**Background**

Fitters, painters and plasterers who work with raised arms tire first in the shoulders. We make workwear and ergonomic aids, with a sewing room and a small machine shop, and sell by catalogue to building trades and workshops. We want to add a passive upper-body exoskeleton that supports the wearer's arms.

**Goals**

- Peak lift at the upper arm can be chosen from 1 to 7 kg an arm. Each arm moves and is supported on its own.
- With the arm hanging, the device pushes up with no more than 20 N.
- The arm stays free from 45 degrees back to 150 degrees up.
- The whole device weighs 1.6 kg.
- It fits hip girths of 790 to 1,220 mm, upper arms of 260 to 380 mm in girth, and back lengths that differ by 100 mm.
- It can be secured before it is taken off, so that opening it then releases no more than 2 J.

**Constraints**

- No battery or motor. Nothing may bear on the shoulders or the chest, where a fall harness may sit.
- Building dust and sweat; no lubrication by the user. Textiles that touch the arm come off for washing.
- Fingers, hair and clothing are kept away from moving parts.
- Duty is 2,000 arm lifts a shift. Wearing parts that carry the load into the hips can be changed with hand tools, without unpicking a seam.
- Volume is 240 a year. Material, bought parts and labour should stay under 700 euros a unit.
- Tooling for any one piece may cost 1,500 euros at most. Two people assemble everything by hand.

# The design

**Where the load goes**

Seven kilograms is 69 N at each upper arm. Shoulders and chest are barred, so the load has to go to the hips. I put a strut behind each shoulder, standing on a hip belt, with a lever running forward to an arm cuff.

The first question is how the strut meets the belt. Take the arm at chest height: the cuff's ball is 191 mm ahead of the strut's foot and the lift is 57 N. A strut clamped to the belt would put 57 N × 191 mm = 11 N m into the hip pad. On a pad 132 mm high that is a pair of forces of more than 80 N, digging in at top and bottom. With a ball joint at the foot and another at the cuff, the strut can only push along the line between the two balls, and no such moment reaches the joint. It also follows the trunk as the wearer bends. So each side gets two ball joints, and three straps across the back, one of them elastic, keep the struts upright.

**A lift that fades when the arm hangs**

The simplest spring is a torsion spring in the hinge. At 130 degrees between lever and strut, 70 N at the cuff needs about 4.9 N m. A torsion spring that gives this with the arm up gives at least as much with it down, where the force line passes 124 mm from the hinge: 40 N, twice the limit.

I use elastic loops pulling on a short crank instead. The crank is 28 mm long and reaches dead centre with the lever 12 to 13 degrees from the strut. Two 8 mm loops pull with 2 × 190 = 380 N at 40% stretch, but with the arm hanging at 25 degrees their lever arm is only 4.6 mm, which leaves 14 N at the cuff. At 90 degrees they pull about 295 N on 24.8 mm, or 7.3 N m. Thinner loops give less lift, so one mechanism is meant for the whole range.

The loops run from an anchor near the strut's foot to a carriage that slides on the tube. A rigid link joins carriage and crank. With the lever right down, the link leans 34 mm over a height of 119 mm and pulls the carriage off the tube with 380 × 34/119 = 109 N. The carriage's sleeve is therefore 28 mm long and centred on its pin, so that it bears above and below the pull. The link must also swing through the hinge's own axis, so the rocker turns on two separate 8 mm trunnions and not on one pin. Each flanged plastic bush carries about 200 N on 8 × 4 mm, or 6 MPa, and runs dry. The pull link's bushes see more: the whole 380 N on 6 × 4 mm, or 16 MPa.

**Strut and adjustment**

Mass decides the metal. The lower rod, 9.9 mm thick and 176 mm long, weighs about 32 g in aluminium and would weigh 90 g in steel. Rod, tube and head are 7075-T6. The 16 × 1 mm tube is weakest in the short reamed ring just below the head's spigot. There the cuff and the link together bend it with up to 13 N m, giving about 90 MPa with the axial load, against a yield of 503 and, for each lift's swing of 45 MPa either way, a fatigue strength of about 159.

The rod slides in an acetal guide and locks by an index plunger in one of nine holes, 15 mm apart, for 120 mm of travel. The lever has six holes 10 mm apart and measures 140 to 190 mm. In both, a dog-point screw in a keyway keeps the holes facing the plunger and ends the travel.

**Feet that can be renewed**

The foot ball turns in an acetal seat; 80 N on a cap 11.5 mm across is under 1 MPa. A turned cover with a lip keeps the ball in, and its conical mouth stops the tilt. One spring pin holds seat and cover in the belt's socket, so a punch frees both, and no seam is touched; to renew the cover, the ball stud is unscrewed as well. Two M5 screws hold each socket. They draw brass inserts against aluminium sleeves and a backing plate, so that no plastic or cloth lies in the path of the preload.

**When someone lets go**

The loops store about 2 × 118 N × 52 mm = 12 J. Pressed right down, the lever rests just past dead centre, but a bump can lift it from there. I add a park slide: a press on the hood's outer side puts a pin in the rocker's way at 40 degrees. Up to there the torque rises from nothing to 3.7 N m over half a radian, which is about 0.9 J. A red button on the inner side frees it and stands flush with the hood only when the lever is parked. Two polyurethane buffers are meant to take the 12 J if the wearer forgets.

The head's cheeks are closed, hard covers surround the rocker, and a hard guard surrounds the carriage's stroke. The lever needs a slit in the hood, which a brush tape covers but doesn't shut to fingers. There are no cables, and no cord runs outside the sleeve.

**Cuff and belt**

The cuff is a polypropylene shell with a foam liner. At 69 N on 118 × 104 mm the arm sees about 6 kPa. The liner peels off hook-and-loop tape for washing. The cuff's ball is held from the sides by two acetal cups, so that it bears alike whether the link pushes or pulls, and the link can swing between them.

The waist straps run bare from pad to buckle, and each keeper is sewn to the strap's free end only, so nothing stops a strap from being drawn up for the smallest girth.

The hip pads' foam wears too, and sewn in it could be renewed only by unpicking a seam. Two upright strips of hook-and-loop tape on each hip, 16 × 90 mm, hold it to the belt's cloth instead, one half sewn to the cloth and the other glued to the foam. They share up to 78 N of lift and 9 N of weight, which is 30 kPa in shear, and the foam peels off by hand. Worn, dusty tape has to be tested at that.

**Making 240 a year**

A mould for a shaped piece such as the foot socket would break the tooling limit. Foot sockets, anchor collars, carriage, guard and head covers are laser-sintered PA12, with the holes that matter reamed. This lets me merge features: the anchor collar carries plunger, key screw, loop anchor and the sleeve's button in one piece. Most textiles are cut flat with sealed edges, foam is cut on steel-rule dies, and plates and shells are cut from sheet. Rods are sawn, drilled and ground, studs and seats are turned, and fork and rocker are milled. To hold the unit cost, plungers, bushes, loops, buckles, magnetic catches, zips, dowels and inserts are bought.

**Assembly and service**

The rocker goes into the fork with its link already pinned, and then the trunnions are pressed home. Rod and guide enter the tube from below; collar, foot ball, guard and carriage follow, and the head is bonded in. With the guard slid down, the link is pinned to the carriage. The loops go on with the lever raised, when they are almost slack. Covers, sleeve and hood close over them. Last, each strut is pinned into its socket, each cuff is closed round its ball, and the back straps go on their posts. To change the lift, the user unzips the sleeve, slides the guard down and swaps the loops by their tabs. A second anchor hole, 9 mm lower, takes up their set.

**Check against the brief**

- Lift of 7 kg: not shown yet, with two pairs of loops, and at the long settings possible only once the damper is fitted. With the lever at 150 mm it peaks at 70 N, at 130 degrees, and gives 57 N at 90. The peak is 1 N over the need, before friction and the weight of lever and cuff come off: these have to be worked out, and the loops strengthened to suit. With strut and lever at their longest the peak is about 53 N; at their shortest it is about 78 N. For the long settings a further pair of loops lies in the box, 69/53 = 1.3 times as strong and so about 9 mm thick; it brings the 53 N to 69 N. The spools' grooves are 9.2 mm wide, as 8.2 mm would pinch this cord. The pair stores 16 J, frees 1.2 J when parked and leaves about 15 N with the arm hanging; hinge bushes, pull link bushes and tube then see about 8, 21 and 120 MPa. Its tabs are marked for the long settings, since with the lever at 150 mm it would push up with 18 × 1.3 = 23 N at 30 degrees. The buffers are sized for 12 J, so the pair stays out of use until the damper is fitted. The 1 kg end, with 3 mm loops, is to be tested.
- Separate arms: met; each side has its own strut, lever and loops.
- Arm hanging: met at 14 N with the lever at 25 degrees. At 30 degrees it is already 18 N and at 32 it reaches the limit of 20, so the strut must be set to hang the lever lower; how it hangs on other wearers is to be tested, as is the carriage's friction, estimated at 30 N on the loops' pull there.
- Arm movement: to be tested. At the longest lever the balls can be 213 to 581 mm apart, which by my sum just covers 45 degrees back to 150 up. At 150 mm, where the 7 kg is reckoned, it is only 251 to 542 mm; which arms still move that far has to be worked out.
- Mass: missed. The pieces add up to about 1.84 kg. No single piece can shed 240 g, and damper and bellows will add to it: would the buyer accept the extra mass?
- Hip girth: the strap lengths give 790 to 1,220 mm; to be tested on wearers.
- Arm girth: met, 235 to 420 mm against 260 to 380, but above 355 the straps must be moved to their front posts.
- Back length: met, 120 mm against 100.
- Release: met when parked, at about 0.9 J, or 1.2 J with the 9 mm loops. Parking depends on the wearer, and there is no damper. An unparked lever may load the arm link to an estimated 356 MPa; to be tested. A sealed damper on the carriage must keep a forgotten lever's swing to 2 J, even with the strongest loops, yet let a working arm rise freely; its size has to be worked out.
- No power, nothing on shoulders or chest: met.
- Dust, sweat and 2,000 lifts a shift: the joints run dry, but only those in the strut lie under cloth; their life is to be tested, and so is that of loops, damper and bellows.
- Washing: met for the cuff liner.
- Fingers, hair and clothing: missed, since only brush closes the 19 mm slit and a finger gets through. A bellows of stiffened cloth between hood and lever, folding outward, must close it; its room beside the lowered lever has to be worked out, and its hold against fingers and hair tested.
- Hip wearing parts: met for the foot joints, with one pin a side, and for the hip pads' foam, which peels off its tape. Missed for the tape half sewn to the cloth, which wears too: it needs a fixing that hand tools undo.
- Tooling and cost: not costed. Before release, material, bought parts and labour have to be added up against 700 euros a unit, and the tooling for each piece held against 1,500. Sintering, flat cutting and bought fittings serve both.

One more limit is mine: leaning inward, a strut meets the belt at about 20 degrees, before its socket stops it.

The model below still lacks the damper, the bellows and the tape's new fixing. All three hold up its release, as do the open questions of its lift, mass and cost, and nobody should work in it until damper and bellows are fitted and tested.

design.py (build123d, millimetres) builds the pieces and their assembly, and ends with product, the parts list, where each made piece names the folder of its shop programs. Its other words: bodies: what moves as one, the first standing still; joins: how the copies of a body hold; joints: a tree, each at 0 in the pose drawn; stops: copies that meet at the end of a range; loops: pins that close a linkage; followers: pushed along until they touch; springs: their two ends; order: each copy with the way it comes from, and how far; show: about six seconds of the product at work; stands: false if it is held, hung or bolted down; mounted: what a wall, door or bench holds; slings: cloth or cord fast to two bodies; bends: pressed aside as the other moves; yearly: how many are made in a year; spec: the ratings, loads, sizes and flows of such a product; tools: tool points with their payload. Part 1 of 4:

FILE: design.py
"""Passive shoulder-support exoskeleton: a hip belt, two sprung struts and two arm cuffs.

The wearer faces -x and his right is +y. On each side the load runs from the cuff through a ball joint, the link,
the rocker, the head and the strut to a ball joint on the belt. Two elastic loops pull the rocker's tail down
through a carriage and a pull link, and so lift the arm. Nothing is powered.

With a ball at each end, a strut pushes along the line from foot to cuff. The crank is at its dead centre with the
lever 12 degrees from the strut, so the lift builds up from nothing: 14 N with the arm hanging (25 degrees), 57 N at
90, 70 N at 130. The torque peaks at 7.3 N m, at 95 degrees. Pushed right down, the lever rests past centre on its stop.

The lever is parked before a cuff is opened: with the arm down, a press on the hood's outer side snaps the park slide
over its detent (7 to 15 N) and puts its pin in the way of the rocker, which then cannot rise beyond 40 degrees and frees
1.2 J at most. Only then does the red button on the inner side stand flush with the hood. A press on the button frees the
lever, once the arm has taken the load off the pin. Buffers and link are sized for the 12 J of an unparked lever.

Belt girth (790 to 1220), strut length and lever length fit it to the wearer. The longest lever gives 368 mm between the
balls' nearest and furthest: the arm swings from 45 degrees back to 150 up in one plane, and to 160 or more as the strut
turns aside. The loops set the lift: two of 8 mm, as drawn, give 7 kg, two of 3 mm give 1 kg,
and two of 9 mm, barred until a damper is fitted, give 7 kg with strut and lever at their longest. They stretch 40% at most
and are all but slack with the lever raised, where they are stored. They are changed by their tabs, with the sleeve
unzipped and the carriage guard pinched off its pegs and slid down.
"""

from collections import namedtuple
from math import acos, asin, atan2, copysign, cos, degrees, hypot, radians, sin, sqrt, tan

from build123d import *


LEFT, RIGHT = -1, 1
SIDES = (LEFT, RIGHT)
LIFT_KG = 7

STRUT_FORWARD = {LEFT: 4.5, RIGHT: -1}
STRUT_OUTWARD = {LEFT: 4, RIGHT: 4}
STRUT_TWIST = {LEFT: 3, RIGHT: 69}
STRUT_SETTING = {LEFT: 0, RIGHT: -30}
LEVER_ANGLE, LEVER_HANGING = 57, 25  # between link and strut; the same with the arm down
CUFF_POSE = {LEFT: (-6, -6, -17), RIGHT: (0, 15, 5)}  # on its ball: sideways, lengthwise, about the link
CUFF_SQUARE = {LEFT: (-6, -6), RIGHT: (-2, 15)}
CUFF_ANGLE = 28

# Hip belt; heights count from the foot balls, angles from the wearer's side toward his back
BELT_R = 148
HIP_CENTRE = 38
SOCKET_ANGLE = 16
PAD_FRONT, PAD_REAR = -42, 65
PAD_H, PAD_Z, PAD_CORNER = 132, 6, 22
LINING_T, INLAY_T, CLOTH_T, PANEL_T = 0.5, 1.5, 0.5, 1.5
FOAM_T, LUMBAR_T = 6, 8  # two layers on each hip, one on the loins
PAD_VENTS, PAD_VENT_W, PAD_VENT_H = (-112, -78, 66, 98), 14, 96  # along the pad from the socket
PAD_TAPES, PAD_TAPE_W, PAD_TAPE_L = (-95, 82), 16, 90  # hook and loop, upright between the vents
BELT_PLATE_L, BELT_PLATE_H, BELT_PLATE_T = 110, 96, 3  # it beds into the foam
BACKING_L, BACKING_H, BACKING_T = 26, 42, 4
MOUNT_PITCH, MOUNT_COUNTERSINK, MOUNT_ACCESS = 24, 11.3, 12  # for two ISO 10642 M5
MOUNT_SLEEVE_D, MOUNT_SLEEVE_BORE, MOUNT_SLEEVE_L, MOUNT_HOLE = 8, 5.3, 5, 8.2
PANEL_L, PANEL_H, PANEL_CORNER = 212, 108, 9
PANEL_NOTCH_W, PANEL_NOTCH_TOP = 30, 29
PANEL_SEAMS, STITCH_W, STITCH_DEPTH = (-35, 54), 0.75, 0.3
TOP_BAND_L, TOP_BAND_H, TOP_BAND_Z, TOP_BAND_BACK = 220, 30, 71, 5
TUCK = 10  # degrees of a strap or panel that are sewn into a hip pad
LUMBAR_H, LUMBAR_Z = 104, 2
UPPER_STRAP_W, UPPER_STRAP_Z = 30, 38
LOWER_STRAP_Z = -34
BRACE_W, BRACE_TOP, BRACE_END = 20, 15, 9
WEB_W, WEB_T, WEB_AIR = 25, 1, 0.2
WAIST_W, WAIST_T, WAIST_RUN, WAIST_R = 50, 1.5, 27, 60
WAIST_EYE_R, WAIST_SPARE, WAIST_TURN_R, WAIST_TAIL = 5.25, 30, 2.25, 25
KEEPER_W, KEEPER_JOG_R, KEEPER_JOG_ANGLE = 15, 6, 15
PULL_LOOP_L, PULL_LOOP_ANGLE, PULL_SEAM = 47, 30, 14
PULL_TAB_W, PULL_TAB_L, PULL_TAB_ANGLE, PULL_TAB_DROOP, PULL_TAB_Z = 15, 28, 15, 35, -12
PIPING_W, PIPING_PITCH = 3, 9
BELT_LOOP_W, BELT_LOOP_ANGLE, BELT_LOOP_SEAM = 7, 58, 5
PANEL_TAB_L, PANEL_TAB_Z = 18, 8
CAP_RIVET_D, CAP_RIVET_SHANK, CAP_RIVET_CAP, CAP_RIVET_BACK = 9, 3, 1.5, 0.4

# Side-release buckle for 50 mm webbing, with a locking bar in each half
BUCKLE_W, BUCKLE_H, BUCKLE_L, BUCKLE_SOCKET = 57, 10, 87, 60
BUCKLE_SLOT, BUCKLE_BAR, BUCKLE_WALL, BUCKLE_RING = 4.6, 5, 1.8, 9

# Back straps; a facet of the wearer's back is (degrees from the spine, lean, distance from his axis, bend radius)
FACET_Z = 200
FLANK = (98, 13, 162, 40)
LOIN = (44, 24, 153, 70)
SPINE = (0, 16, 109, 70)
BLADE_ANGLE, BLADE_LEAN, BLADE_R, BAND_FOLD_R = 17, 12, 150, 8
LOCK_ANGLE, LOCK_BACK, LOCK_Z = -33, 13, 92
LOCK_L, LOCK_W, LOCK_H, LOCK_PITCH, BAR_D = 32, 32, 6, 10, 4
FLANK_STRAP_L, STRAP_TAIL, CROSS_SPARE = 42, 20, 60
CROSS_KEEPER_W, CROSS_KEEPER_AT = 14, 55
TIE_W, POST_FOLD = 30, 14
POST_D, POST_FLANGE_D, POST_NECK_D, POST_EYE, POST_SCREW_L = 8, 12, 6, 6.2, 10
WASHER_HOLE, WASHER_T = 4.3, 1  # ISO 7093 M4, as wide as the flange

# Ball joints
Stud = namedtuple("Stud", "ball neck fillet neck_top shoulder")
FOOT_STUD, SEAT_D = Stud(ball=13.9, neck=5.5, fillet=0.8, neck_top=11.5, shoulder=16), 14
CUFF_STUD, CUFF_SEAT_D = Stud(ball=15.9, neck=5, fillet=1, neck_top=9.5, shoulder=14), 16
FOOT_SWING, FOOT_BACK = 25, 41  # a strut leans furthest when the arm swings back
CUFF_SWING, CUFF_PITCH = 30, (-13, 160)  # sideways, and between link and arm
KNOB_CLEAR = {LEFT: (0, 14), RIGHT: (-14, 14)}  # lean, forward and outward, at which a strut's knob clears the belt all round
COLLAR_D, COLLAR_H, COLLAR_FLATS = 8, 3, 7
STUD_THREAD, STUD_TAP, RELIEF_D, RELIEF_L = 10, 11.5, 5.2, 1.5  # M5
RIM_D, RIM_T, CUP_D, CUP_TOP, CUP_FLOOR = 20, 2.5, 22, 5, 15
CUP_OUTWARD, CUP_BACK = 12, 3  # the cup leans toward the middle of the strut's swing
COVER_D, COVER_FIT, COVER_SKIRT, COVER_THROAT, COVER_SWING = 16.9, 17, 13.5, 12.3, 36
SEAT_PLUG_D, SEAT_TOP, SEAT_PIN_DROP, SEAT_PIN_D, SEAT_PIN_L = 13.9, 4, 10, 3, 22
BLOCK_AHEAD, BLOCK_W, BLOCK_T, BLOCK_TOP, BLOCK_CORNER, BLOCK_EDGE = 27, 26, 16, 27, 7, 3
BALL_STANDOFF, CUP_BLEND, CUP_ARM_TOP, CUP_ARM_SLANT = 25, 4.5, 2, 20
MOUNT_SCREW_L, MOUNT_DEPTH, MOUNT_BOSS_D, BLOCK_WALL = 18, 12.5, 13, 3
MOUNT_INSERT_L, MOUNT_FLANGE_T, COVER_SCREW_L = 9.5, 1, 8

# Strut; heights count from the foot ball at setting 0, and x is negative ahead of the tube
ROD_D, ROD_TOP = 9.9, 192
LOCK_HEIGHT, INDEX_D, INDEX_PITCH, STRUT_TRAVEL = 76, 4.3, 15, (-30, 90)  # holes and travel
INDEX_PAST = 0.5  # an index hole ends this far past the axis
ROD_KEY_W, ROD_KEY_DEPTH, ROD_DOG_D, ROD_DOG_L, ROD_KEY_SCREW_L = 3.9, 2, 3.5, 2.5, 12
TUBE_D, TUBE_WALL, TUBE_FOOT, TUBE_TOP = 16, 1, 68, 347
GUIDE_BORE, GUIDE_L, GUIDE_FLANGE, PLUG_D = 10, 32, 1.5, 13.75
SLIDER_L, SLIDER_HOLE, SLIDER_SCREW_L = 7, 5.1, 16
SHOE_D, SHOE_BORE, SHOE_FLOOR, SHOE_L, SHOE_MOUTH = 23, 16.5, 2.5, 35, 11.5
BOSS_D, BOSS_OUT, KEY_BOSS_D, KEY_BOSS_OUT = 18, 20.8, 13, 15.5
HEM_STUD_Z, HEM_STUD_D, HEM_STUD_NECK, HEM_STUD_H = 95, 7, 4, 1.6
PULL_X, ANCHOR_HEIGHT, LUG_R, LUG_T = -18, 116, 7, 12.5
TAKE_UP = 9  # a second, lower hole in the anchor, for loops that have taken a set
SHOE_TOP_D, SHOE_TAPER_L = 19, 6  # room for the spools and loops on that hole
HOOK_HOLE, HOOK_D, HOOK_L = 6, 5.92, 39
SPOOL_D, SPOOL_ROOT, SPOOL_W, SPOOL_GROOVE, SPOOL_BORE = 24, 16, 11, 9.2, 6.1  # the groove takes 9 mm cord too
ELASTIC_D, ELASTIC_Y, CRIMP_D, CRIMP_L = 7, 12, 8.5, 18  # 8 mm cord as stretched
ELASTIC_FREE, FINGER_TAB = 130, (10, 6, 30)  # between the spools' centres; the tab is a loop of tape
CARRIAGE_D, CARRIAGE_BORE, CARRIAGE_L, CARRIAGE_NOSE = 21, 16.25, 28, 8  # reamed to run on the tube
SPOOL_ROOM, CORD_WAY, CORD_WAY_WALL = 25, 11, 1.2  # hollows in its flanks
CARRIAGE_WINDOW, CARRIAGE_WINDOW_X = (13, 6), -6  # where the spools' rims come close to the tube
PULL_L, PULL_W, PULL_T, PULL_EYE_R, PULL_BLEND, PULL_SLOT = 124, 5, 4, 6, 10, 4.5
PULL_BUSH_D, CRANK_PIN_D = 8, 6
PULL_SWING, CARRIAGE_TRAVEL = (-99, 44), (-44, 8)

# Head and lever; their sizes count from the hinge
HINGE_HEIGHT, HEAD_REACH = 391, 41
FORK_GAP, CHEEK_T, FORK_R, FORK_FLOOR, FORK_CHIN, FORK_LEDGE = 18.3, 3, 9, 38, 5, 8
FORK_POCKET, FORK_POCKET_R, FORK_POCKET_DEPTH = ((2, -11), (21, 8), (30, -2), (30, -34), (9, -34), (2, -27)), 4.5, 1.8
SPIGOT_D, SPIGOT_SEAT, SPIGOT_L, SPIGOT_FILLET = 14.15, 14.2, 40, 0.5  # bonded into the tube's reamed end
SPIGOT_BORE, SPIGOT_HOLLOW = 11, 24  # its root stays solid
CROSS_BOLT_DROP, CROSS_BOLT_HOLE, CROSS_BOLT_L = 8, 4.2, 25
HINGE_D, HINGE_PIN_D, HINGE_PIN_L = 8, 7.96, 4.3
HINGE_HOLE, HINGE_SEAT_D, HINGE_SEAT_L = 7, 7.03, 5.6
BUSH_D, BUSH_L, BUSH_FLANGE_D, BUSH_FLANGE_T = 10, 4, 15, 1
CLIP_GROOVE, CLIP_D, CLIP_T, CLIP_SLOT = 5, 11, 0.7, 0.75  # DIN 6799
STOP_PINS, STOP_PIN_D, STOP_PIN_L = ((-4.5, -26.5), (-4.5, -18.5)), 4, 24
BUFFER_T, BUFFER_NOSE, BUFFER_REAR, BUFFER_CORNER, SPACER_D = 6, (14, 31), 27, 2, 7
DOWEL_PRESS = 0.03  # a hole for an m6 dowel is reamed so much under its size
LEVER_LOW, LEVER_PARK, LEVER_HIGH = 3, 40, 158  # between link and strut at the stops
PARK_HOLE, PARK_D, PARK_ARM, PARK_BAR = 7, 6.9, 18, (38, -14)
PARK_TRAVEL, PARK_W, PARK_T, PARK_PAD_D, PARK_BLEND = 6.5, 10, 3, 14, 10
PARK_BUTTON_D, PARK_BUTTON_T, PARK_END, PARK_SCREW_L, PARK_TAP = 16, 5, 1.5, 10, 7.5
NOTCH_DEPTH, NOTCH_RAMP = 1.8, 30
DETENT_D, DETENT_L, DETENT_NOSE, DETENT_TIP_R, DETENT_STROKE = 5, 18, 2.4, 1, 2.3  # spring plunger M5
DETENT_GAP, DETENT_WALL, DETENT_BOSS_D, DETENT_BOSS_L, DETENT_BLOCK_W, DETENT_WEB = 0.3, 1.5, 11, 12, 17.8, 4
ROCKER_W, BARREL_H, BARREL_L, BARREL_CORNER, HUB_R, HUB_BLEND = 16, 14, 67, 2, 7.5, 4.5
CRANK, TAIL_R, HEEL, SLOT_FLOOR = (-12.5, 25), 6.5, 15, 4
LINK_OFFSET, LINK_BORE, LINK_BORE_L, ROCKER_TAP = 16, 10, 80, 9
MUZZLE_W, MUZZLE_L, MUZZLE_CHAMFER = 23, 23, 1
LEVER_L, LEVER_PITCH, LEVER_TRAVEL, LEVER_LOCK = 150, 10, (-10, 40), 52  # holes and travel
LINK_D, LINK_L = 9.9, 138
LINK_KEY_W, LINK_KEY_DEPTH, LINK_DOG_D, LINK_DOG_L, LINK_KEY_SCREW_L = 2.7, 1.8, 2.5, 2, 8
LEAD_IN, EDGE_BREAK = 0.5, 0.3
DRILL_POINT = 0.18  # a carbide drill's point, in diameters

# Index plungers M8 x 1: a standard body with a large knob on the strut, a short one on the lever
Plunger = namedtuple("Plunger", "travel thread hexagon knob_d knob_h")
PLUNGER_D, PLUNGER_PITCH, PLUNGER_AF, PLUNGER_PIN = 8, 1, 10, 4
STRUT_PLUNGER = Plunger(travel=4, thread=15, hexagon=5, knob_d=25, knob_h=15)
LEVER_PLUNGER = Plunger(travel=5, thread=6, hexagon=3, knob_d=21, knob_h=13)

# Sleeve and hood
SLEEVE_FRONT, SLEEVE_REAR, SLEEVE_W, SLEEVE_T = -41, 19, 48, 1
SLEEVE_HEM, SLEEVE_SEAM, SLEEVE_GAP, SLEEVE_NOTCH = 68, 323, 3, 20
HOOD_CROWN, HOOD_CROWN_R, HOOD_THROAT, HOOD_THROAT_R, HOOD_EDGE = 454, 36, 350, 6, 20  # two pressed halves
NOSE_X, NOSE_LOW, NOSE_HIGH, NOSE_R = -81, 372, 421, 22
NOSE_SEAM, SEAM_W, SEAM_DEPTH = 11, 2, 0.4
HOOD_SLIT, SLIT_LAP, BRUSH_T, BRUSH_PARTING = 19, 0.2, 1.4, 0.4
ZIP_W, ZIP_H, ZIP_SLIDER = 10, 3, (4, 12, 20)
BAND_W, BAND_Z, BAND_GAP = 30, 318, 5

# Hard covers under hood and sleeve; places count from the hinge
CASE_INSET, CASE_T, CASE_PLAY, CASE_SLIT, CASE_WINDOW = 1.1, 0.8, 0.2, 20, 22
CASE_BAY, CASE_BAY_W = (31, 37), 32  # room for the muzzle while the buffers give
CASE_SCREWS, CASE_REST = (((16, -41), 2), ((4, 10), 5)), (44, -32)  # each screw with the floor under its head
CASE_BOSS_D, CASE_WELL = 8.2, 6.4
GUARD_T, GUARD_FOOT, GUARD_NECK, GUARD_PEG_D = 1, 222, 9, 4
GUARD_RIB, GUARD_SPIDER, GUARD_WAY = 1.4, 5, 11

# Cuff; angles count from its back round the outer side
CUFF_R, CUFF_FLAT = 52, 16
SHELL_T, SHELL_L, SHELL_WRAP, SHELL_CORNER = 2.5, 108, 108, 6
CUFF_PAD_T, CUFF_PAD_L, CUFF_PARTING = 5, 118, 2
LINER_TAPE_W, LINER_TAPE_L, LINER_TAPE_T, LINER_TAPE_ANGLE = 50, 40, 0.8, 82  # hook and loop; it beds into the foam
TONGUE_VENT_L, TONGUE_VENT_W, TONGUE_VENT_PITCH = 52, 42, 74  # under the flap
BINDING_T, BINDING_W = 3, 9
FLAP_W, FLAP_FROM, PATCH_L, PATCH_T = 50, 39, 36, 2
LANDING_W, LANDING_BARE, LANDING_WRAP, FLAP_LIFT = 44, 8, 46, 0.4
CUFF_STRAP_W, CUFF_STRAP_Z, CUFF_STRAP_FROM = 20, 40, 90
CUFF_STRAP_SPARE, STRAP_POSTS = 10, (24, 94)  # degrees, on the inner side
BINDER_D, BINDER_L, BINDER_HEAD_D, BINDER_HEAD_T, BINDER_SCREW_L = 4, 3.5, 9, 1, 4
HOOK_TAB_L = 40
CATCH_ANGLE, CATCH_W, CATCH_H, CATCH_BASE, CATCH_HEEL, CATCH_L = 100, 28, 9, 3, 7, 28
CATCH_SCREW_PITCH, CATCH_BAR, CATCH_VEE = 12, 38, 13
CATCH_SCREW_D, CATCH_SCREW_L, CATCH_PILOT = 2.9, 9.5, 2.3
SADDLE_T, SADDLE_BACK = 3.5, 20  # at its thinnest, which lies at CATCH_ANGLE, so far ahead of the catch's screws
SADDLE_RIVETS, SADDLE_WEB, SADDLE_RECESS = (-14, 0), 1.5, 6.5  # degrees from there
CUFF_PLATE_L, CUFF_PLATE_W, CUFF_PLATE_T, CUFF_PLATE_CORNER, CUFF_RIVET_PITCH = 46, 20, 3, 6, 34
STEM_DROP = 4  # from the cuff's middle toward the elbow
CUFF_BALL_DROP, CUFF_BALL_OUT, STEM_L, STEM_H, CLEVIS_R = 9, 18, 17, 8, 7
CLEVIS_GAP, CLEVIS_T, CHEEK_PITCH, CHEEK_TAP, STEM_PITCH = 18, 3, 10, 6, 8
STEM_COUNTERSINK, STEM_SCREW_L, STEM_WINDOW = 6.8, 10, 15.6  # for ISO 10642 M3
BALL_CUP_D, BALL_CUP_T, BALL_CUP_EDGE, BALL_CUP_PEG, BALL_CUP_HOLE = 13, 2.75, 0.8, 5.95, 6
DRAG_PLUG_D, DRAG_PLUG_L, DRAG_PLUG_SEAT = 4, 3.9, 1.4

CLEARANCE, RIVET_HOLE = {3: 3.4, 5: 5.5, 8: 9}, {3: 3.1, 4: 4.1}
INSERT = {5: (6.4, 6), 8: (9.7, 10)}  # hole, length; the knurl that melts into the wall is left off
BUTTON_HEAD = {3: (5.7, 1.65, 2), 4: (7.6, 2.2, 2.5), 5: (9.5, 2.75, 3)}  # ISO 7380: across, high, key
UP, DOWN = (Align.CENTER, Align.CENTER, Align.MIN), (Align.CENTER, Align.CENTER, Align.MAX)


# ---- Strips: pieces that are cut flat and then bent. x runs along a strip's middle layer, and z is its outside.

Fold = namedtuple("Fold", "radius angle skew", defaults=[0])
Opening = namedtuple("Opening", "x y length width corner")
Strip = namedtuple("Strip", "width thickness steps zero corner holes openings", defaults=[0, 0, (), ()])


def length_of(*steps):
    """The flat length of straight runs and folds."""
    return sum(s.radius * radians(abs(s.angle)) / cos(radians(s.skew)) if isinstance(s, Fold) else s for s in steps)


def move(step, share=1):
    """From the start of a run or fold to a share of its length."""
    if not isinstance(step, Fold):
        return Pos(step * share, 0, 0)
    centre, drift = copysign(step.radius, step.angle), length_of(step) * sin(radians(step.skew))
    turn = Pos(0, drift * share, centre) * Rot(0, -step.angle * share, 0) * Pos(0, 0, -centre)
    return Rot(0, 0, -step.skew) * turn * Rot(0, 0, step.skew)


def walk(steps, distance):
    place = Location()
    for step in steps:
        place *= move(step, min(max(distance / length_of(step), 0), 1))
        distance -= length_of(step)
    return place


def spot(strip, x, y=0):
    """Where a point of the flat blank lies on the bent piece."""
    return walk(strip.steps, strip.zero).inverse() * walk(strip.steps, strip.zero + x) * Pos(0, y, 0)


def through(strip, x, y, length):
    """The planes under and over a cut in a bent strip, each with the cut's length there."""
    middle = spot(strip, x, y)
    walls = [Plane(middle.inverse() * spot(strip, x + end * length / 2, y)) for end in SIDES]
    for z in (min(wall.origin.Z for wall in walls) - strip.thickness, strip.thickness):
        start, end = (wall.origin.X + (z - wall.origin.Z) * wall.z_dir.X / wall.z_dir.Z for wall in walls)
        yield Plane(middle * Pos((start + end) / 2, 0, z)), end - start


def bent(strip):
    """The strip as a solid: runs and folds, then rounded corners, holes and openings."""
    half, t = strip.width / 2, strip.thickness
    skews = [0, *(radians(s.skew) if isinstance(s, Fold) else 0 for s in strip.steps), 0]
    first, last = -strip.zero, length_of(*strip.steps) - strip.zero
    place = spot(strip, first)
    with BuildPart() as piece:
        for step, before, skew, after in zip(strip.steps, skews, skews[1:], skews[2:]):
            if not isinstance(step, Fold):
                start, end = half * tan(before), half * tan(after)
                with BuildSketch(Plane(place).offset(-t / 2)):
                    Polygon((-start, -half), (step - end, -half), (step + end, half), (start, half), align=None)
                extrude(amount=t)
            elif skew:
                for k in range(9):
                    with BuildSketch(Plane(place * move(step, k / 8) * Rot(0, 0, -step.skew) * Rot(0, 90, 0))):
                        Rectangle(t, strip.width / cos(skew))
                loft()
            else:
                with BuildSketch(Plane(place * Rot(0, 90, 0))):
                    Rectangle(t, strip.width)
                centre = (place * Pos(0, 0, copysign(step.radius, step.angle))).position
                revolve(axis=Axis(centre, Plane(place).y_dir * -step.angle), revolution_arc=abs(step.angle))
            place *= move(step)
        for x, way in ((first, -1), (last, 1)) if strip.corner else ():
            for side in SIDES:
                for plane, length in through(strip, x - way * strip.corner / 2, side * (half - strip.corner), strip.corner):
                    with BuildSketch(plane), Locations((-way * length / 2, 0)):
                        Rectangle(length + 1, strip.corner + 1, align=[Align.MIN if v > 0 else Align.MAX for v in (way, side)])
                        Ellipse(length + 0.02, strip.corner + 0.02, mode=Mode.SUBTRACT)
                loft(mode=Mode.SUBTRACT)
        for x, y, d in strip.holes:
            with Locations(spot(strip, x, y)):
                Cylinder(d / 2, 2 * t, mode=Mode.SUBTRACT)
        for cut in strip.openings:
            for plane, length in through(strip, cut.x, cut.y, cut.length):
                with BuildSketch(plane):
                    RectangleRounded(length, cut.width, cut.corner)
            loft(mode=Mode.SUBTRACT)
    return piece.part


def centred(width, thickness, steps, **features):
    return Strip(width, thickness, steps, length_of(*steps) / 2, **features)


def curved(length, width, thickness, inner_radius, middle=0, **features):
    """A strip that lies on one cylinder, with its middle so many degrees from its origin."""
    radius = inner_radius + thickness / 2
    return Strip(width, thickness, [Fold(radius, -degrees(length / radius))], length / 2 - radius * radians(middle), **features)


def eye(radius, thickness, tail, closing=45):
    """A strap's end turned up round a bar and laid back on itself; the tail counts from the bar."""
    root, sag = 1.5 * thickness, 1 - cos(radians(closing))
    slope = (2 * radius - thickness - WEB_AIR - (radius + root) * sag) / sin(radians(closing))
    closed = (radius + root) * sin(radians(closing)) + slope * cos(radians(closing))
    return [Fold(radius, 180 + closing), slope, Fold(root, -closing), tail - closed]


def keeper(width, across, height):
    """An elastic loop round a stack of straps."""
    bend = Fold((height + WEB_T) / 2, -180)
    return centred(width, WEB_T, [(across - 1) / 2, bend, across, bend, (across - 1) / 2])


def taut(start, facets, end):
    """A strap pulled from a start plane over (plane, bend radius) facets to a point: where it starts, and its steps."""
    planes = [start, *(plane for plane, _ in facets)]
    creases = [(Axis(a.intersect(b).position, a.z_dir.cross(b.z_dir)), a.z_dir.get_angle(b.z_dir), radius, a.z_dir)
               for a, (b, radius) in zip(planes, facets)]
    aim = end
    for crease, angle, radius, normal in reversed(creases):
        saved = radius * (2 * tan(radians(angle / 2)) - radians(angle))
        aim = crease.position + (aim - crease.position).rotate(Axis((0, 0, 0), crease.direction), -angle)
        aim -= crease.direction.cross(normal) * saved
    first = place = Plane(start.origin, aim - start.origin, start.z_dir).location
    steps = []
    for crease, angle, radius, normal in creases:
        heading, across = Plane(place).x_dir, crease.direction.cross(normal)
        run = ((crease.position - place.position).dot(across) - radius * tan(radians(angle / 2))) / heading.dot(across)
        steps += [run, Fold(radius, -angle, degrees(asin(heading.dot(crease.direction))))]
        place = place * move(run) * move(steps[-1])
    return first, [*steps, (end - place.position).length]


def rounded_outline(*corners):
    """A face through (x, y, corner radius) points."""
    with BuildSketch(mode=Mode.PRIVATE) as outline:
        Polygon(*[corner[:2] for corner in corners], align=None)
        for x, y, radius in corners:
            if radius:
                fillet(outline.vertices().sort_by_distance((x, y))[0], radius)
    return outline.sketch


def rims(piece, diameter):
    """The circular edges of one diameter."""
    return piece.edges().filter_by(GeomType.CIRCLE).filter_by(lambda edge: abs(2 * edge.radius - diameter) < 0.001)


# ---- Sizes that follow from the named ones

BALL_HEIGHT = PAD_H / 2 - PAD_Z
CLOTH_R = BELT_R - CLOTH_T
BELT_PLATE_R = CLOTH_R - BELT_PLATE_T
INLAY_R = CLOTH_R - INLAY_T
FOAM_R = INLAY_R - FOAM_T
CUSHION_R = FOAM_R - FOAM_T
HIP_R = CUSHION_R - LINING_T
MOUNT_RECESS = MOUNT_SLEEVE_L - BELT_PLATE_T - CLOTH_T
ROD_L = ROD_TOP - FOOT_STUD.shoulder
ROD_HOLES = [LOCK_HEIGHT - FOOT_STUD.shoulder + z for z in range(STRUT_TRAVEL[0], STRUT_TRAVEL[1] + 1, INDEX_PITCH)]
LINK_HOLES = [LEVER_L - LEVER_LOCK - CUFF_STUD.shoulder + z for z in range(LEVER_TRAVEL[0], LEVER_TRAVEL[1] + 1, LEVER_PITCH)]
TUBE_L, TUBE_LOCK = TUBE_TOP - TUBE_FOOT, LOCK_HEIGHT - TUBE_FOOT
FORK_SEAT = HINGE_HEIGHT - TUBE_TOP
FORK_W, FORK_SLOT = FORK_GAP + 2 * CHEEK_T, round(FORK_GAP - 2 * BUFFER_T, 1)
ANCHOR_HOLES = (ANCHOR_HEIGHT - TUBE_FOOT, ANCHOR_HEIGHT - TUBE_FOOT - TAKE_UP)
CLIP_SEAT = ELASTIC_Y + SPOOL_W / 2 + 0.15
REAR_STRAND = PULL_X + (SPOOL_ROOT + ELASTIC_D) / 2
LOCK_PORTS = ((LEFT, CLEARANCE[8]), (RIGHT, 6))
BARREL_INNER = BARREL_H / 2 - LINK_OFFSET
SLOT_CORNER = (BARREL_INNER + LEAD_IN, SLOT_FLOOR)
TAIL_FLANK = Vector(CRANK).normalized().rotate(Axis.Z, -degrees(acos((HUB_R - TAIL_R) / hypot(*CRANK))))  # square to its leading face
PARK_PIN = tuple((TAIL_FLANK * (HUB_R + PARK_D / 2) + TAIL_FLANK.rotate(Axis.Z, 90) * PARK_ARM).rotate(Axis.Z, -LEVER_PARK))[:2]
PARK_SPAN = Vector(PARK_PIN[0] - PARK_BAR[0], 0, PARK_PIN[1] - PARK_BAR[1])
PARK_PIN_L, PARK_BAR_L = CHEEK_T + PARK_TRAVEL, FORK_W + PARK_TRAVEL + PARK_END
NOTCHES, NOTCH_ROOT = (FORK_W / 2, FORK_W / 2 + PARK_TRAVEL), PARK_D / 2 - NOTCH_DEPTH
NOTCH_SLOPE = tan(radians(NOTCH_RAMP))
DETENT_OUT = DETENT_GAP + NOTCH_DEPTH - DETENT_TIP_R * (hypot(1, NOTCH_SLOPE) - 1) - (DETENT_NOSE / 2 - DETENT_TIP_R) * NOTCH_SLOPE
DETENT_AXIS = Plane((0, 0, 0), (0, 1, 0), PARK_SPAN).location
DETENT_MOUTH = DETENT_AXIS * Rot(180, 0, 0) * Pos(0, 0, DETENT_BOSS_L)
FORK_SEATS = (([(0, 0)], BUSH_D), (STOP_PINS, STOP_PIN_D - DOWEL_PRESS), ([PARK_PIN, PARK_BAR], PARK_HOLE))
ROCKER_SEATS = (((0, 0), HINGE_HOLE), (CRANK, CRANK_PIN_D - DOWEL_PRESS))
SLEEVE_X = (SLEEVE_FRONT + SLEEVE_REAR) / 2
SLEEVE_FLAT, SLEEVE_BROW = SLEEVE_REAR - SLEEVE_FRONT - 2 * HOOD_EDGE, SLEEVE_W - 2 * HOOD_EDGE  # the flats at its sides and its front
POST_SEAT = SLEEVE_W / 2 + WEB_T
POST_END = POST_SEAT + 2 * WEB_T
EYE_R = (BAR_D + WEB_T) / 2
CRANK_PIN = Vector(CRANK[0], 0, CRANK[1]).rotate(Axis.Y, LEVER_ANGLE) + Vector(-HEAD_REACH, 0, HINGE_HEIGHT)
PULL_SLANT = degrees(asin((PULL_X - CRANK_PIN.X) / PULL_L))
CARRIAGE_HEIGHT = CRANK_PIN.Z - PULL_L * cos(radians(PULL_SLANT))


# ---- Places

def on_hip(side, angle, radius, height):
    """On a hip's arc: x runs toward the back, z points outward."""
    out = Vector(sin(radians(angle)), side * cos(radians(angle)), 0)
    back = Vector(cos(radians(angle)), -side * sin(radians(angle)), 0)
    return Plane(Vector(0, side * HIP_CENTRE, BALL_HEIGHT + height) + out * radius, back, out).location


def on_spine(radius, height):
    return Plane((radius, 0, BALL_HEIGHT + height), (0, 1, 0), (1, 0, 0)).location


def facing(side, distance=0):
    """Turns z toward one side, and moves it that way."""
    return Rot(-90 * side, 0, 0) * Pos(0, 0, distance)


def upright(side):
    """Turns a piece end for end on the right side."""
    return Rot(0, 0, 180 if side == RIGHT else 0)


FOOT = {s: Pos(0, s * HIP_CENTRE, BALL_HEIGHT) * Rot(0, 0, -s * SOCKET_ANGLE)
        * Pos(BLOCK_AHEAD, s * (BELT_R + BALL_STANDOFF), 0) for s in SIDES}
CUP_TILT = {s: Rot(-s * CUP_OUTWARD, CUP_BACK, 0) for s in SIDES}
CUP = {s: FOOT[s] * CUP_TILT[s] for s in SIDES}
ROD = {s: Pos(FOOT[s].position) * Rot(-s * STRUT_OUTWARD[s], -STRUT_FORWARD[s], -s * STRUT_TWIST[s]) for s in SIDES}
STRUT = {s: ROD[s] * Pos(0, 0, STRUT_SETTING[s]) for s in SIDES}
STRUT_LOCK = {s: STRUT[s] * Pos(0, 0, LOCK_HEIGHT) for s in SIDES}
ANCHOR = {s: STRUT[s] * Pos(PULL_X, 0, ANCHOR_HEIGHT) for s in SIDES}
CARRIAGE = {s: STRUT[s] * Pos(0, 0, CARRIAGE_HEIGHT) for s in SIDES}
CARRIAGE_HOOK = {s: CARRIAGE[s] * Pos(PULL_X, 0, 0) for s in SIDES}
CROSS_BOLT = {s: STRUT[s] * Pos(0, 0, TUBE_TOP - CROSS_BOLT_DROP) for s in SIDES}
HEAD = {s: STRUT[s] * Pos(-HEAD_REACH, 0, HINGE_HEIGHT) for s in SIDES}
ROCKER = {s: HEAD[s] * Rot(0, LEVER_ANGLE, 0) for s in SIDES}
PULL_LINK = {s: STRUT[s] * Pos(CRANK_PIN) * Rot(0, -PULL_SLANT, 0) for s in SIDES}
PARK = {s: HEAD[s] * Plane((PARK_BAR[0], s * (FORK_W / 2 + PARK_TRAVEL), PARK_BAR[1]), PARK_SPAN, (0, -s, 0)).location for s in SIDES}
DETENT_BLOCK = {s: HEAD[s] * Pos(PARK_BAR[0], 0, PARK_BAR[1]) for s in SIDES}
DETENT = {s: DETENT_BLOCK[s] * DETENT_AXIS * Pos(0, 0, -PARK_D / 2 - DETENT_GAP) for s in SIDES}
HOOD = {s: STRUT[s] * Pos(0, 0, SLEEVE_SEAM) for s in SIDES}
LINK_LOCK = {s: ROCKER[s] * Pos(-LINK_OFFSET, 0, -LEVER_LOCK) for s in SIDES}
LINK = {s: ROCKER[s] * Pos(-LINK_OFFSET, 0, -LEVER_L) for s in SIDES}
CUFF_BALL = {s: LINK[s] * Rot(*CUFF_POSE[s]) * Rot(0, 90 - CUFF_ANGLE, 0) for s in SIDES}  # x points to the elbow, z off the arm
CUFF_PLATE = {s: CUFF_BALL[s] * Pos(-CUFF_BALL_DROP, 0, -CUFF_BALL_OUT - CUFF_PLATE_T) for s in SIDES}
CUFF = {s: CUFF_PLATE[s] * Rot(0, 0, 90 * s) for s in SIDES}  # on the shell's back: x runs round to the outer side


# ---- Belt

def hip_layer(inner_radius, thickness, **features):
    radius = inner_radius + thickness / 2
    return Strip(PAD_H, thickness, [Fold(radius, PAD_FRONT - PAD_REAR)], radius * radians(SOCKET_ANGLE - PAD_FRONT),
                 PAD_CORNER, **features)


def lumbar_layer(inner_radius, thickness, width, lap, **features):
    arc = Fold(inner_radius + thickness / 2, PAD_REAR - lap - 90)
    return centred(width, thickness, [arc, 2 * HIP_CENTRE, arc], **features)


BRACE_R = BELT_R + 1.5 * WEB_T
BRACE_ARC = radians(90 - PAD_REAR)
BRACE_SLOPE = degrees(atan2(UPPER_STRAP_Z - LOWER_STRAP_Z, BRACE_R * BRACE_ARC + HIP_CENTRE - BRACE_TOP))


def brace(side):
    """Runs from its rivet on the upper strap down round the lumbar panel to its rivet on the lower one."""
    run = (HIP_CENTRE - BRACE_TOP) / cos(radians(BRACE_SLOPE))
    steps = [BRACE_END + run, Fold(BRACE_R, PAD_REAR - 90, -side * BRACE_SLOPE), BRACE_END]
    return Strip(BRACE_W, WEB_T, steps, BRACE_END, holes=[(x, 0, CAP_RIVET_SHANK) for x in (0, length_of(*steps) - 2 * BRACE_END)])


WAIST = {s: on_hip(s, PAD_FRONT + TUCK, INLAY_R + WAIST_T / 2, PAD_Z) * Rot(0, 0, 180) for s in SIDES}
WAIST_STEPS = [Fold(INLAY_R + WAIST_T / 2, -TUCK), WAIST_RUN, Fold(WAIST_R, -90 - PAD_FRONT)]
WAIST_END = (WAIST[RIGHT] * walk(WAIST_STEPS, length_of(*WAIST_STEPS))).position
BUCKLE = Plane((WAIST_END.X - WAIST_EYE_R + BUCKLE_H / 2, BUCKLE_SOCKET - BUCKLE_L / 2, WAIST_END.Z), (0, 1, 0), (-1, 0, 0)).location
BUCKLE_LOCK = (BUCKLE_L - 3 * BUCKLE_BAR) / 2 - BUCKLE_SLOT + 0.5
PULLS = {s: on_hip(s, PAD_FRONT + degrees(PULL_SEAM / 2 / BELT_R), BELT_R + WEB_T / 2, 0) * Rot(0, 0, 180) for s in SIDES}
KEEPER_JOG = [Fold(KEEPER_JOG_R, -KEEPER_JOG_ANGLE), 2 * WAIST_T, Fold(KEEPER_JOG_R, KEEPER_JOG_ANGLE)]
JOG_END = walk(KEEPER_JOG, length_of(*KEEPER_JOG)).position
SPARE_LIFT = WAIST_T + WEB_AIR - JOG_END.Z
KEEPERS = {s: WAIST[s] * walk(WAIST_STEPS, length_of(*WAIST_STEPS)) * Pos(KEEPER_W, 0, SPARE_LIFT - (WAIST_T + WEB_T) / 2) * Rot(180, 0, 90)
           for s in SIDES}


def waist_strap():
    """Runs bare from the pad round the buckle's locking bar. The keeper, sewn to its very end, holds only the folded spare length."""
    run, radius, under = WAIST_END.Y - BUCKLE_LOCK, WAIST_R + SPARE_LIFT, BUCKLE_L / 2 - BUCKLE_LOCK + WAIST_T
    spare = [*KEEPER_JOG, run - under - JOG_END.X, Fold(radius, WAIST_SPARE), 2 * WAIST_T, Fold(WAIST_TURN_R, -180), 2 * WAIST_T,
             Fold(radius + 2 * WAIST_TURN_R, -WAIST_SPARE), WAIST_TAIL]
    return Strip(WAIST_W, WAIST_T, [*WAIST_STEPS, run, *eye(WAIST_EYE_R, WAIST_T, under, 90), *spare])


def mount_holes(diameter):
    return [(0, end * MOUNT_PITCH / 2, diameter) for end in SIDES]


def mounts(radius):
    """On the axes of the foot sockets' screws, z toward the wearer."""
    return [on_hip(s, SOCKET_ANGLE, radius, PAD_Z + end * MOUNT_PITCH / 2) * Rot(180, 0, 0) for end in SIDES for s in SIDES]


HIP_LINING = hip_layer(HIP_R, LINING_T, holes=mount_holes(MOUNT_ACCESS))
HIP_CUSHION = hip_layer(CUSHION_R, FOAM_T, holes=mount_holes(MOUNT_ACCESS))  # the screws lie its thickness deep, and come out through it
HIP_PAD = hip_layer(FOAM_R, FOAM_T, openings=[Opening(0, 0, BACKING_L + 2, BACKING_H + 2, 5),
                                              *[Opening(x, 0, PAD_VENT_W, PAD_VENT_H, 5) for x in PAD_VENTS]])
HIP_COVER = hip_layer(CLOTH_R, CLOTH_T, holes=mount_holes(MOUNT_HOLE))
BELT_PLATE = curved(BELT_PLATE_L, BELT_PLATE_H, BELT_PLATE_T, BELT_PLATE_R, corner=PAD_CORNER, holes=mount_holes(MOUNT_HOLE))
BACKING_PLATE = curved(BACKING_L, BACKING_H, BACKING_T, BELT_PLATE_R - BACKING_T, corner=5)
HIP_PANEL = curved(PANEL_L, PANEL_H, PANEL_T, BELT_R, corner=PANEL_CORNER,
                   openings=[Opening(0, -PANEL_H / 2, PANEL_NOTCH_W, PANEL_H + 2 * (PANEL_NOTCH_TOP - PAD_Z), 5)])
TOP_BAND = curved(TOP_BAND_L, TOP_BAND_H, INLAY_T, INLAY_R, TOP_BAND_BACK, corner=3)
LUMBAR_PAD = lumbar_layer(INLAY_R - LUMBAR_T, LUMBAR_T, LUMBAR_H, -1, corner=8)
LUMBAR_PANEL = lumbar_layer(INLAY_R, INLAY_T, LUMBAR_H, TUCK)
UPPER_STRAP = lumbar_layer(BELT_R, WEB_T, UPPER_STRAP_W, TUCK - 2, holes=[(s * BRACE_TOP, 0, CAP_RIVET_SHANK) for s in SIDES])
LOWER_STRAP = lumbar_layer(BELT_R, WEB_T, WEB_W, TUCK - 2,
                           holes=[(s * (HIP_CENTRE + BRACE_ARC * (BELT_R + WEB_T / 2)), 0, CAP_RIVET_SHANK) for s in SIDES])
BRACE = {s: brace(s) for s in SIDES}
BRACE_PLACE = {s: on_spine(BRACE_R, UPPER_STRAP_Z) * Pos(s * BRACE_TOP, 0, 0) * Rot(0, 0, s * (90 - BRACE_SLOPE) - 90) for s in SIDES}
WAIST_STRAP = waist_strap()
STRAP_KEEPER = keeper(KEEPER_W, WAIST_W, 2 * WAIST_TURN_R + WAIST_T)
BAND_PIPING = curved(TOP_BAND_L - 2 * PIPING_W, PIPING_W, WEB_T, CLOTH_R, TOP_BAND_BACK)
PANEL_TAB = curved(PANEL_TAB_L, WEB_W, WEB_T, BELT_R)._replace(zero=0)
BELT_LOOP = curved(BELT_LOOP_W, UPPER_STRAP_W + BELT_LOOP_SEAM, WEB_T, BELT_R + WEB_T)._replace(zero=0)
PULL_LOOP = Strip(WEB_W, WEB_T, [PULL_SEAM, Fold(4, PULL_LOOP_ANGLE), PULL_LOOP_L, *eye(4, WEB_T, STRAP_TAIL, 30)])
PULL_TAB = Strip(PULL_TAB_W, WEB_T, [PULL_SEAM, Fold(4, PULL_TAB_ANGLE), PULL_TAB_L, *eye(3, WEB_T, STRAP_TAIL, 30)])


def brace_rivet(side, nth):
    return BRACE_PLACE[side] * spot(BRACE[side], BRACE[side].holes[nth][0]) * Pos(0, 0, WEB_T / 2)


def make_hip_lining():
    return bent(HIP_LINING)


def make_hip_cushion():
    return bent(HIP_CUSHION)


def make_hip_pad():
    return bent(HIP_PAD)


def pad_tape(layer):
    """Hook tape (0) inside the hip's cover grips loop tape (1) on the foam, which peels off when it is worn."""
    return bent(curved(PAD_TAPE_W, PAD_TAPE_L, LINER_TAPE_T, CLOTH_R - (layer + 1) * LINER_TAPE_T))


def make_belt_plate():
    return bent(BELT_PLATE)


def make_backing_plate():
    blank = bent(BACKING_PLATE)
    with BuildPart() as plate:
        add(blank)
        with Locations(Pos(0, 0, -BACKING_T / 2) * Rot(180, 0, 0)), GridLocations(0, MOUNT_PITCH, 1, 2):
            CounterSinkHole(CLEARANCE[5] / 2, MOUNT_COUNTERSINK / 2, counter_sink_angle=90)
    return plate.part


def make_hip_cover():
    return bent(HIP_COVER)


def make_hip_panel():
    """A row of stitches runs along its top and its bottom."""
    blank = bent(HIP_PANEL)
    with BuildPart() as panel:
        add(blank)
        for z in PANEL_SEAMS:
            with BuildSketch(Plane.XZ.offset(PAD_Z - z)), Locations((0, -BELT_R - PANEL_T / 2)):
                Circle(BELT_R + 2 * PANEL_T)
                Circle(BELT_R + PANEL_T - STITCH_DEPTH, mode=Mode.SUBTRACT)
            extrude(amount=STITCH_W / 2, both=True, mode=Mode.SUBTRACT)
    return panel.part


def make_top_band():
    return bent(TOP_BAND)


def make_band_piping():
    return bent(BAND_PIPING)


def make_panel_tab():
    return bent(PANEL_TAB)


def make_belt_loop():
    return bent(BELT_LOOP)


def make_lumbar_pad():
    return bent(LUMBAR_PAD)


def make_lumbar_panel():
    return bent(LUMBAR_PANEL)


def make_upper_lumbar_strap():
    return bent(UPPER_STRAP)


def make_lower_lumbar_strap():
    return bent(LOWER_STRAP)


def make_left_lumbar_brace():
    return bent(BRACE[LEFT])


def make_right_lumbar_brace():
    return bent(BRACE[RIGHT])


def make_waist_strap():
    return bent(WAIST_STRAP)


def make_strap_keeper():
    return bent(STRAP_KEEPER)


def make_pull_loop():
    return bent(PULL_LOOP)


def make_pull_tab():
    return bent(PULL_TAB)


BUCKLE_POCKET = BUCKLE_SOCKET - 2.5 * BUCKLE_BAR - 2 * BUCKLE_SLOT


def make_buckle_socket():
    window, inside = BUCKLE_POCKET - BUCKLE_RING, BUCKLE_H - 2 * BUCKLE_WALL
    with BuildPart() as socket:
        with BuildSketch():
            with Locations((-BUCKLE_SOCKET / 2, 0)):
                RectangleRounded(BUCKLE_SOCKET, BUCKLE_W, 0.1 * BUCKLE_W)
            with Locations(*[(-BUCKLE_RING - 0.45 * window, s * 0.62 * BUCKLE_W) for s in SIDES]):
                Ellipse(0.42 * window, 0.27 * BUCKLE_W, mode=Mode.SUBTRACT)  # finger bays
        extrude(amount=BUCKLE_H)
        with BuildSketch(Plane.XZ):
            Polygon((0, 0), (0, BUCKLE_H), (-0.7 * BUCKLE_POCKET, BUCKLE_H), (-BUCKLE_SOCKET, 0.72 * BUCKLE_H),
                    (-BUCKLE_SOCKET, 0.28 * BUCKLE_H), (-0.7 * BUCKLE_POCKET, 0), align=None)
        extrude(amount=BUCKLE_W, both=True, mode=Mode.INTERSECT)
        with Locations((-BUCKLE_POCKET / 2, 0, BUCKLE_H / 2)):
            Box(BUCKLE_POCKET, 0.84 * BUCKLE_W, inside, mode=Mode.SUBTRACT)
        with Locations((-BUCKLE_RING - 0.43 * window, 0, BUCKLE_H / 2)):
            Box(0.86 * window, BUCKLE_W + 1, inside, mode=Mode.SUBTRACT)
        with Locations(*[(k * (BUCKLE_BAR + BUCKLE_SLOT) - BUCKLE_SLOT / 2 - BUCKLE_SOCKET, 0) for k in (1, 2)]):
            Box(BUCKLE_SLOT, WAIST_W + 1, 3 * BUCKLE_H, mode=Mode.SUBTRACT)
    return socket.part


def make_buckle_plug():
    tip, base, barb = BUCKLE_POCKET - 1, BUCKLE_L - BUCKLE_SOCKET, -BUCKLE_RING - 0.2
    outer, waist = 0.42 * BUCKLE_W - 0.2, -(BUCKLE_RING + tip) / 2
    inner = outer - 0.09 * BUCKLE_W
    with BuildPart() as plug:
        with BuildSketch(Plane.XY.offset(BUCKLE_WALL + 0.2)):
            with BuildLine():  # a prong, with its shoulder behind the socket's mouth
                Polyline((1, inner), (1, outer), (barb, outer), (barb, BUCKLE_W / 2))
                Spline((barb, BUCKLE_W / 2), (waist, 0.47 * BUCKLE_W), (-tip, 0.24 * BUCKLE_W))
                Polyline((-tip, 0.24 * BUCKLE_W), (-tip, 0.17 * BUCKLE_W), (waist, inner), (1, inner))
            make_face()
            mirror(about=Plane.XZ)
            with Locations((1 - 0.42 * tip, 0)):
                Rectangle(0.84 * tip, 0.12 * BUCKLE_W)
        extrude(amount=BUCKLE_H - 2 * BUCKLE_WALL - 0.4)
        with BuildSketch(Plane.XZ):
            Polygon((0.1, 0), (0.1, BUCKLE_H), (0.2 * base, BUCKLE_H), (base, 0.7 * BUCKLE_H), (base, 0.3 * BUCKLE_H),
                    (0.2 * base, 0), align=None)
        extrude(amount=BUCKLE_W / 2, both=True)
        fillet(plug.edges().group_by(Axis.X)[-1].filter_by(Axis.Z), 0.1 * BUCKLE_W)
        with Locations(*[(base + BUCKLE_SLOT / 2 - k * (BUCKLE_BAR + BUCKLE_SLOT), 0) for k in (1, 2)]):
            Box(BUCKLE_SLOT, WAIST_W + 1, 3 * BUCKLE_H, mode=Mode.SUBTRACT)
    return plug.part


# ---- Ball joints

def ball_stud(size):
    collar = size.shoulder - COLLAR_H
    with BuildPart() as stud:
        Sphere(size.ball / 2)
        with BuildSketch(Plane.XZ):
            Polygon((0, 0), (size.neck / 2, 0), (size.neck / 2, size.neck_top), (COLLAR_D / 2, collar),
                    (COLLAR_D / 2, size.shoulder), (0, size.shoulder), align=None)
        revolve(axis=Axis.Z)
        fillet(rims(stud, size.neck).sort_by(Axis.Z)[0], size.fillet)
        with Locations((0, 0, size.shoulder)):
            Cylinder(5 / 2, STUD_THREAD, align=UP)
        chamfer(stud.edges().sort_by(Axis.Z)[-1], LEAD_IN)
        with Locations(*[(0, s * (COLLAR_FLATS + COLLAR_D) / 2, size.neck_top) for s in SIDES]):
            Box(COLLAR_D, COLLAR_D, size.shoulder - size.neck_top, align=UP, mode=Mode.SUBTRACT)  # spanner flats
    return stud.part


def make_ball_stud():
    return ball_stud(FOOT_STUD)


def make_cuff_stud():
    return ball_stud(CUFF_STUD)

def cover_bore():
    """The cover's inside as (radius, height): the mouth, both ends of the throat, and the ball's equator."""
    swing, top, throat = radians(COVER_SWING), CUP_TOP + RIM_T, COVER_THROAT / 2
    flare = FOOT_STUD.neck / 2 / cos(swing)
    return (flare + top * tan(swing), top), (throat, (throat - flare) / tan(swing)), (throat, sqrt((SEAT_D / 2) ** 2 - throat**2)), (SEAT_D / 2, 0)


def make_socket_cover():
    """The ball comes in from below, under a spherical lip. At full tilt its neck lies along the whole flank of the conical mouth."""
    mouth, throat, lip, equator = cover_bore()
    with BuildPart() as cover:
        with BuildSketch(Plane.XZ):
            with BuildLine():
                Polyline(lip, throat, mouth, (RIM_D / 2, CUP_TOP + RIM_T), (RIM_D / 2, CUP_TOP), (COVER_D / 2, CUP_TOP),
                         (COVER_D / 2, -COVER_SKIRT), (SEAT_D / 2, -COVER_SKIRT), equator)
                RadiusArc(equator, lip, -SEAT_D / 2)
            make_face()
        revolve(axis=Axis.Z)
        chamfer([*cover.edges().group_by(Axis.Z)[0], rims(cover, RIM_D).sort_by(Axis.Z)[-1]], EDGE_BREAK)
        with Locations(Plane.YZ), Locations((0, -SEAT_PIN_DROP)):
            Hole(SEAT_PIN_D / 2)
    return cover.part


def make_ball_seat():
    """Bears the strut's load, and is changed when worn: one spring pin holds it in the cover, and the cover in the cup."""
    with BuildPart() as seat:
        with Locations((0, 0, -SEAT_TOP)):
            Cylinder(SEAT_PLUG_D / 2, COVER_SKIRT - SEAT_TOP, align=DOWN)
        chamfer(seat.edges().sort_by(Axis.Z)[-1], EDGE_BREAK)
        Sphere(SEAT_D / 2, mode=Mode.SUBTRACT)
        with Locations(Plane.YZ), Locations((0, -SEAT_PIN_DROP)):
            Hole(SEAT_PIN_D / 2)
    return seat.part


def block_plan(inset):
    """The left foot socket's block from above; it runs on into the belt."""
    half, face, corner = BLOCK_W / 2 - inset, BALL_STANDOFF - BLOCK_T + inset, BLOCK_CORNER - inset
    return Pos(-BLOCK_AHEAD, 0) * rounded_outline((-half, face, corner), (half, face, corner), (half, BALL_STANDOFF + 2, 0), (-half, BALL_STANDOFF + 2, 0))


def make_left_foot_socket():
    """A block on the belt, cored from its back, with an arm to the leaning cup."""
    face, back, rear = BALL_STANDOFF - BLOCK_T, BALL_STANDOFF - PANEL_T - 1, BLOCK_W / 2 - BLOCK_AHEAD
    flank = Vector(CUP_D / 2 - LEAD_IN, 0).rotate(Axis.Z, CUP_ARM_SLANT)
    shoulder = flank.X - (back - flank.Y) * tan(radians(CUP_ARM_SLANT))
    bolts = [Pos(-BLOCK_AHEAD, BALL_STANDOFF, PAD_Z + end * MOUNT_PITCH / 2) * facing(RIGHT) for end in SIDES]
    with BuildPart() as socket:
        extrude(Plane.XY.offset(-CUP_FLOOR) * block_plan(0), CUP_FLOOR + BLOCK_TOP)
        fillet(socket.edges().group_by(Axis.Z)[-1].sort_by(Axis.Y)[:-1], BLOCK_EDGE)
        extrude(Plane.XY.offset(CUP_ARM_TOP) * block_plan(BLOCK_WALL), BLOCK_TOP - BLOCK_WALL - CUP_ARM_TOP, mode=Mode.SUBTRACT)
        with BuildSketch(Plane(bolts[1]).offset(1)):
            Circle(MOUNT_BOSS_D / 2)
            Rectangle(BLOCK_W - BLOCK_WALL, BLOCK_WALL)
        extrude(amount=BLOCK_WALL - BLOCK_T - 1)
        arm = rounded_outline((-flank.X, 0, 0), (flank.X, flank.Y, 0), (shoulder, back, BLOCK_T), (-BLOCK_AHEAD, back, 0),
                              (-BLOCK_AHEAD, face, 0), (rear, face, CUP_BLEND))
        extrude(Plane.XY.offset(-CUP_FLOOR) * arm, CUP_FLOOR + CUP_ARM_TOP)
        with Locations(CUP_TILT[LEFT] * Pos(0, 0, CUP_TOP)):
            Cylinder(CUP_D / 2, 2 * CUP_FLOOR, align=DOWN)
            CounterSinkHole(COVER_FIT / 2, COVER_FIT / 2 + LEAD_IN, 2 * CUP_FLOOR, 90)
        split(bisect_by=Plane.XY.offset(-CUP_FLOOR))
        with Locations(CUP_TILT[LEFT] * Plane.YZ.location), Locations((0, -SEAT_PIN_DROP)):
            Hole(SEAT_PIN_D / 2)
        with Locations((-BLOCK_AHEAD, BALL_STANDOFF + BELT_R)):
            Hole(BELT_R)
        with Locations(*bolts):
            CounterBoreHole(INSERT[5][0] / 2, MOUNT_HOLE / 2, MOUNT_RECESS + MOUNT_FLANGE_T, MOUNT_DEPTH)
    return socket.part


def make_right_foot_socket():
    return mirror(make_left_foot_socket(), Plane.XZ)


STEM_X = STEM_DROP - CUFF_BALL_DROP
CHEEK_SCREWS = [(STEM_X + s * CHEEK_PITCH / 2, STEM_H / 2 - CUFF_BALL_OUT) for s in SIDES]


def clevis_side():
    """A cheek of the cuff's socket, about the ball's centre."""
    with BuildSketch(mode=Mode.PRIVATE) as side:
        flanks = []
        for s in SIDES:
            corner = Vector(STEM_X + s * STEM_L / 2, STEM_H - CUFF_BALL_OUT)
            tangent = corner.normalized().rotate(Axis.Z, s * degrees(acos(CLEVIS_R / corner.length))) * CLEVIS_R
            flanks += [(corner.X, -CUFF_BALL_OUT), corner, tangent][::s]
        Polygon(*flanks, align=None)
        Circle(CLEVIS_R)
    return side.sketch


def make_cuff_socket():
    """With its loose cheek, a clevis: two cups hold the ball from the sides, and the link swings between them."""
    with BuildPart() as socket:
        extrude(Plane.XZ.offset(-CLEVIS_GAP / 2) * clevis_side(), -CLEVIS_T)
        with Locations((STEM_X, 0, -CUFF_BALL_OUT)):
            Box(STEM_L, CLEVIS_GAP, STEM_H, align=UP)
            with GridLocations(0, STEM_PITCH, 1, 2):
                Cylinder(3 / 2, STEM_H, align=UP, mode=Mode.SUBTRACT)
        with Locations((0, 0, STEM_H - CUFF_BALL_OUT)):
            Cylinder(DRAG_PLUG_D / 2, DRAG_PLUG_SEAT, align=DOWN, mode=Mode.SUBTRACT)
        with Locations(Plane.XZ.offset(CLEVIS_GAP / 2)):
            Hole(BALL_CUP_HOLE / 2)
            with Locations(*CHEEK_SCREWS):
                Cylinder(3 / 2, CHEEK_TAP, align=DOWN, mode=Mode.SUBTRACT)
    return socket.part


def make_socket_cheek():
    with BuildPart() as cheek:
        extrude(clevis_side(), CLEVIS_T)
        Hole(BALL_CUP_HOLE / 2)
        with Locations(*CHEEK_SCREWS):
            Hole(CLEARANCE[3] / 2)
    return cheek.part


def make_ball_cup():
    """Its spherical seat bears the ball alike whether the link pushes or pulls."""
    with BuildPart() as cup:
        Cylinder(BALL_CUP_D / 2, BALL_CUP_T, align=UP)
        chamfer(cup.edges().sort_by(Axis.Z)[-1], BALL_CUP_EDGE)
        Cylinder(BALL_CUP_PEG / 2, CLEVIS_T, align=DOWN)
        chamfer(cup.edges().sort_by(Axis.Z)[0], EDGE_BREAK)
        with Locations((0, 0, CLEVIS_GAP / 2)):
            Sphere(CUFF_SEAT_D / 2, mode=Mode.SUBTRACT)
    return cup.part


def make_drag_plug():
    """Polyurethane, squeezed under the ball: it takes up the play in the cups, and the empty cuff stays where it is turned."""
    with BuildPart() as plug:
        Cylinder(DRAG_PLUG_D / 2, DRAG_PLUG_L, align=UP)
    return plug.part


# ---- Strut

def indexed_rod(diameter, length, holes, key_width, key_depth, tapped_ends):
    """A rod with M5 in its ends, a row of holes for a plunger, and a keyway on +y that ends its travel."""
    with BuildPart() as rod:
        Cylinder(diameter / 2, length, align=UP)
        chamfer(rims(rod, diameter), LEAD_IN)
        with Locations(*[Rot(180, 0, 0), Pos(0, 0, length)][:tapped_ends]):
            CounterBoreHole(5 / 2, RELIEF_D / 2, RELIEF_L, STUD_TAP)
        with BuildSketch(Plane.XZ.offset(key_depth - diameter / 2)):
            SlotCenterPoint((0, (holes[0] + holes[-1]) / 2), (0, holes[-1]), key_width)
        extrude(amount=-key_depth, mode=Mode.SUBTRACT)
        with Locations(*[Pos(0, 0, z) * facing(LEFT, -INDEX_PAST) for z in holes]):
            Cylinder(INDEX_D / 2, diameter, align=UP, mode=Mode.SUBTRACT)
    return rod.part


def make_lower_rod():
    return indexed_rod(ROD_D, ROD_L, ROD_HOLES, ROD_KEY_W, ROD_KEY_DEPTH, tapped_ends=2)


def make_rod_slider():
    with BuildPart() as slider:
        Cylinder(PLUG_D / 2, SLIDER_L, align=UP)
        chamfer(rims(slider, PLUG_D), LEAD_IN)
        Hole(SLIDER_HOLE / 2)  # centres on its M5 screw
    return slider.part
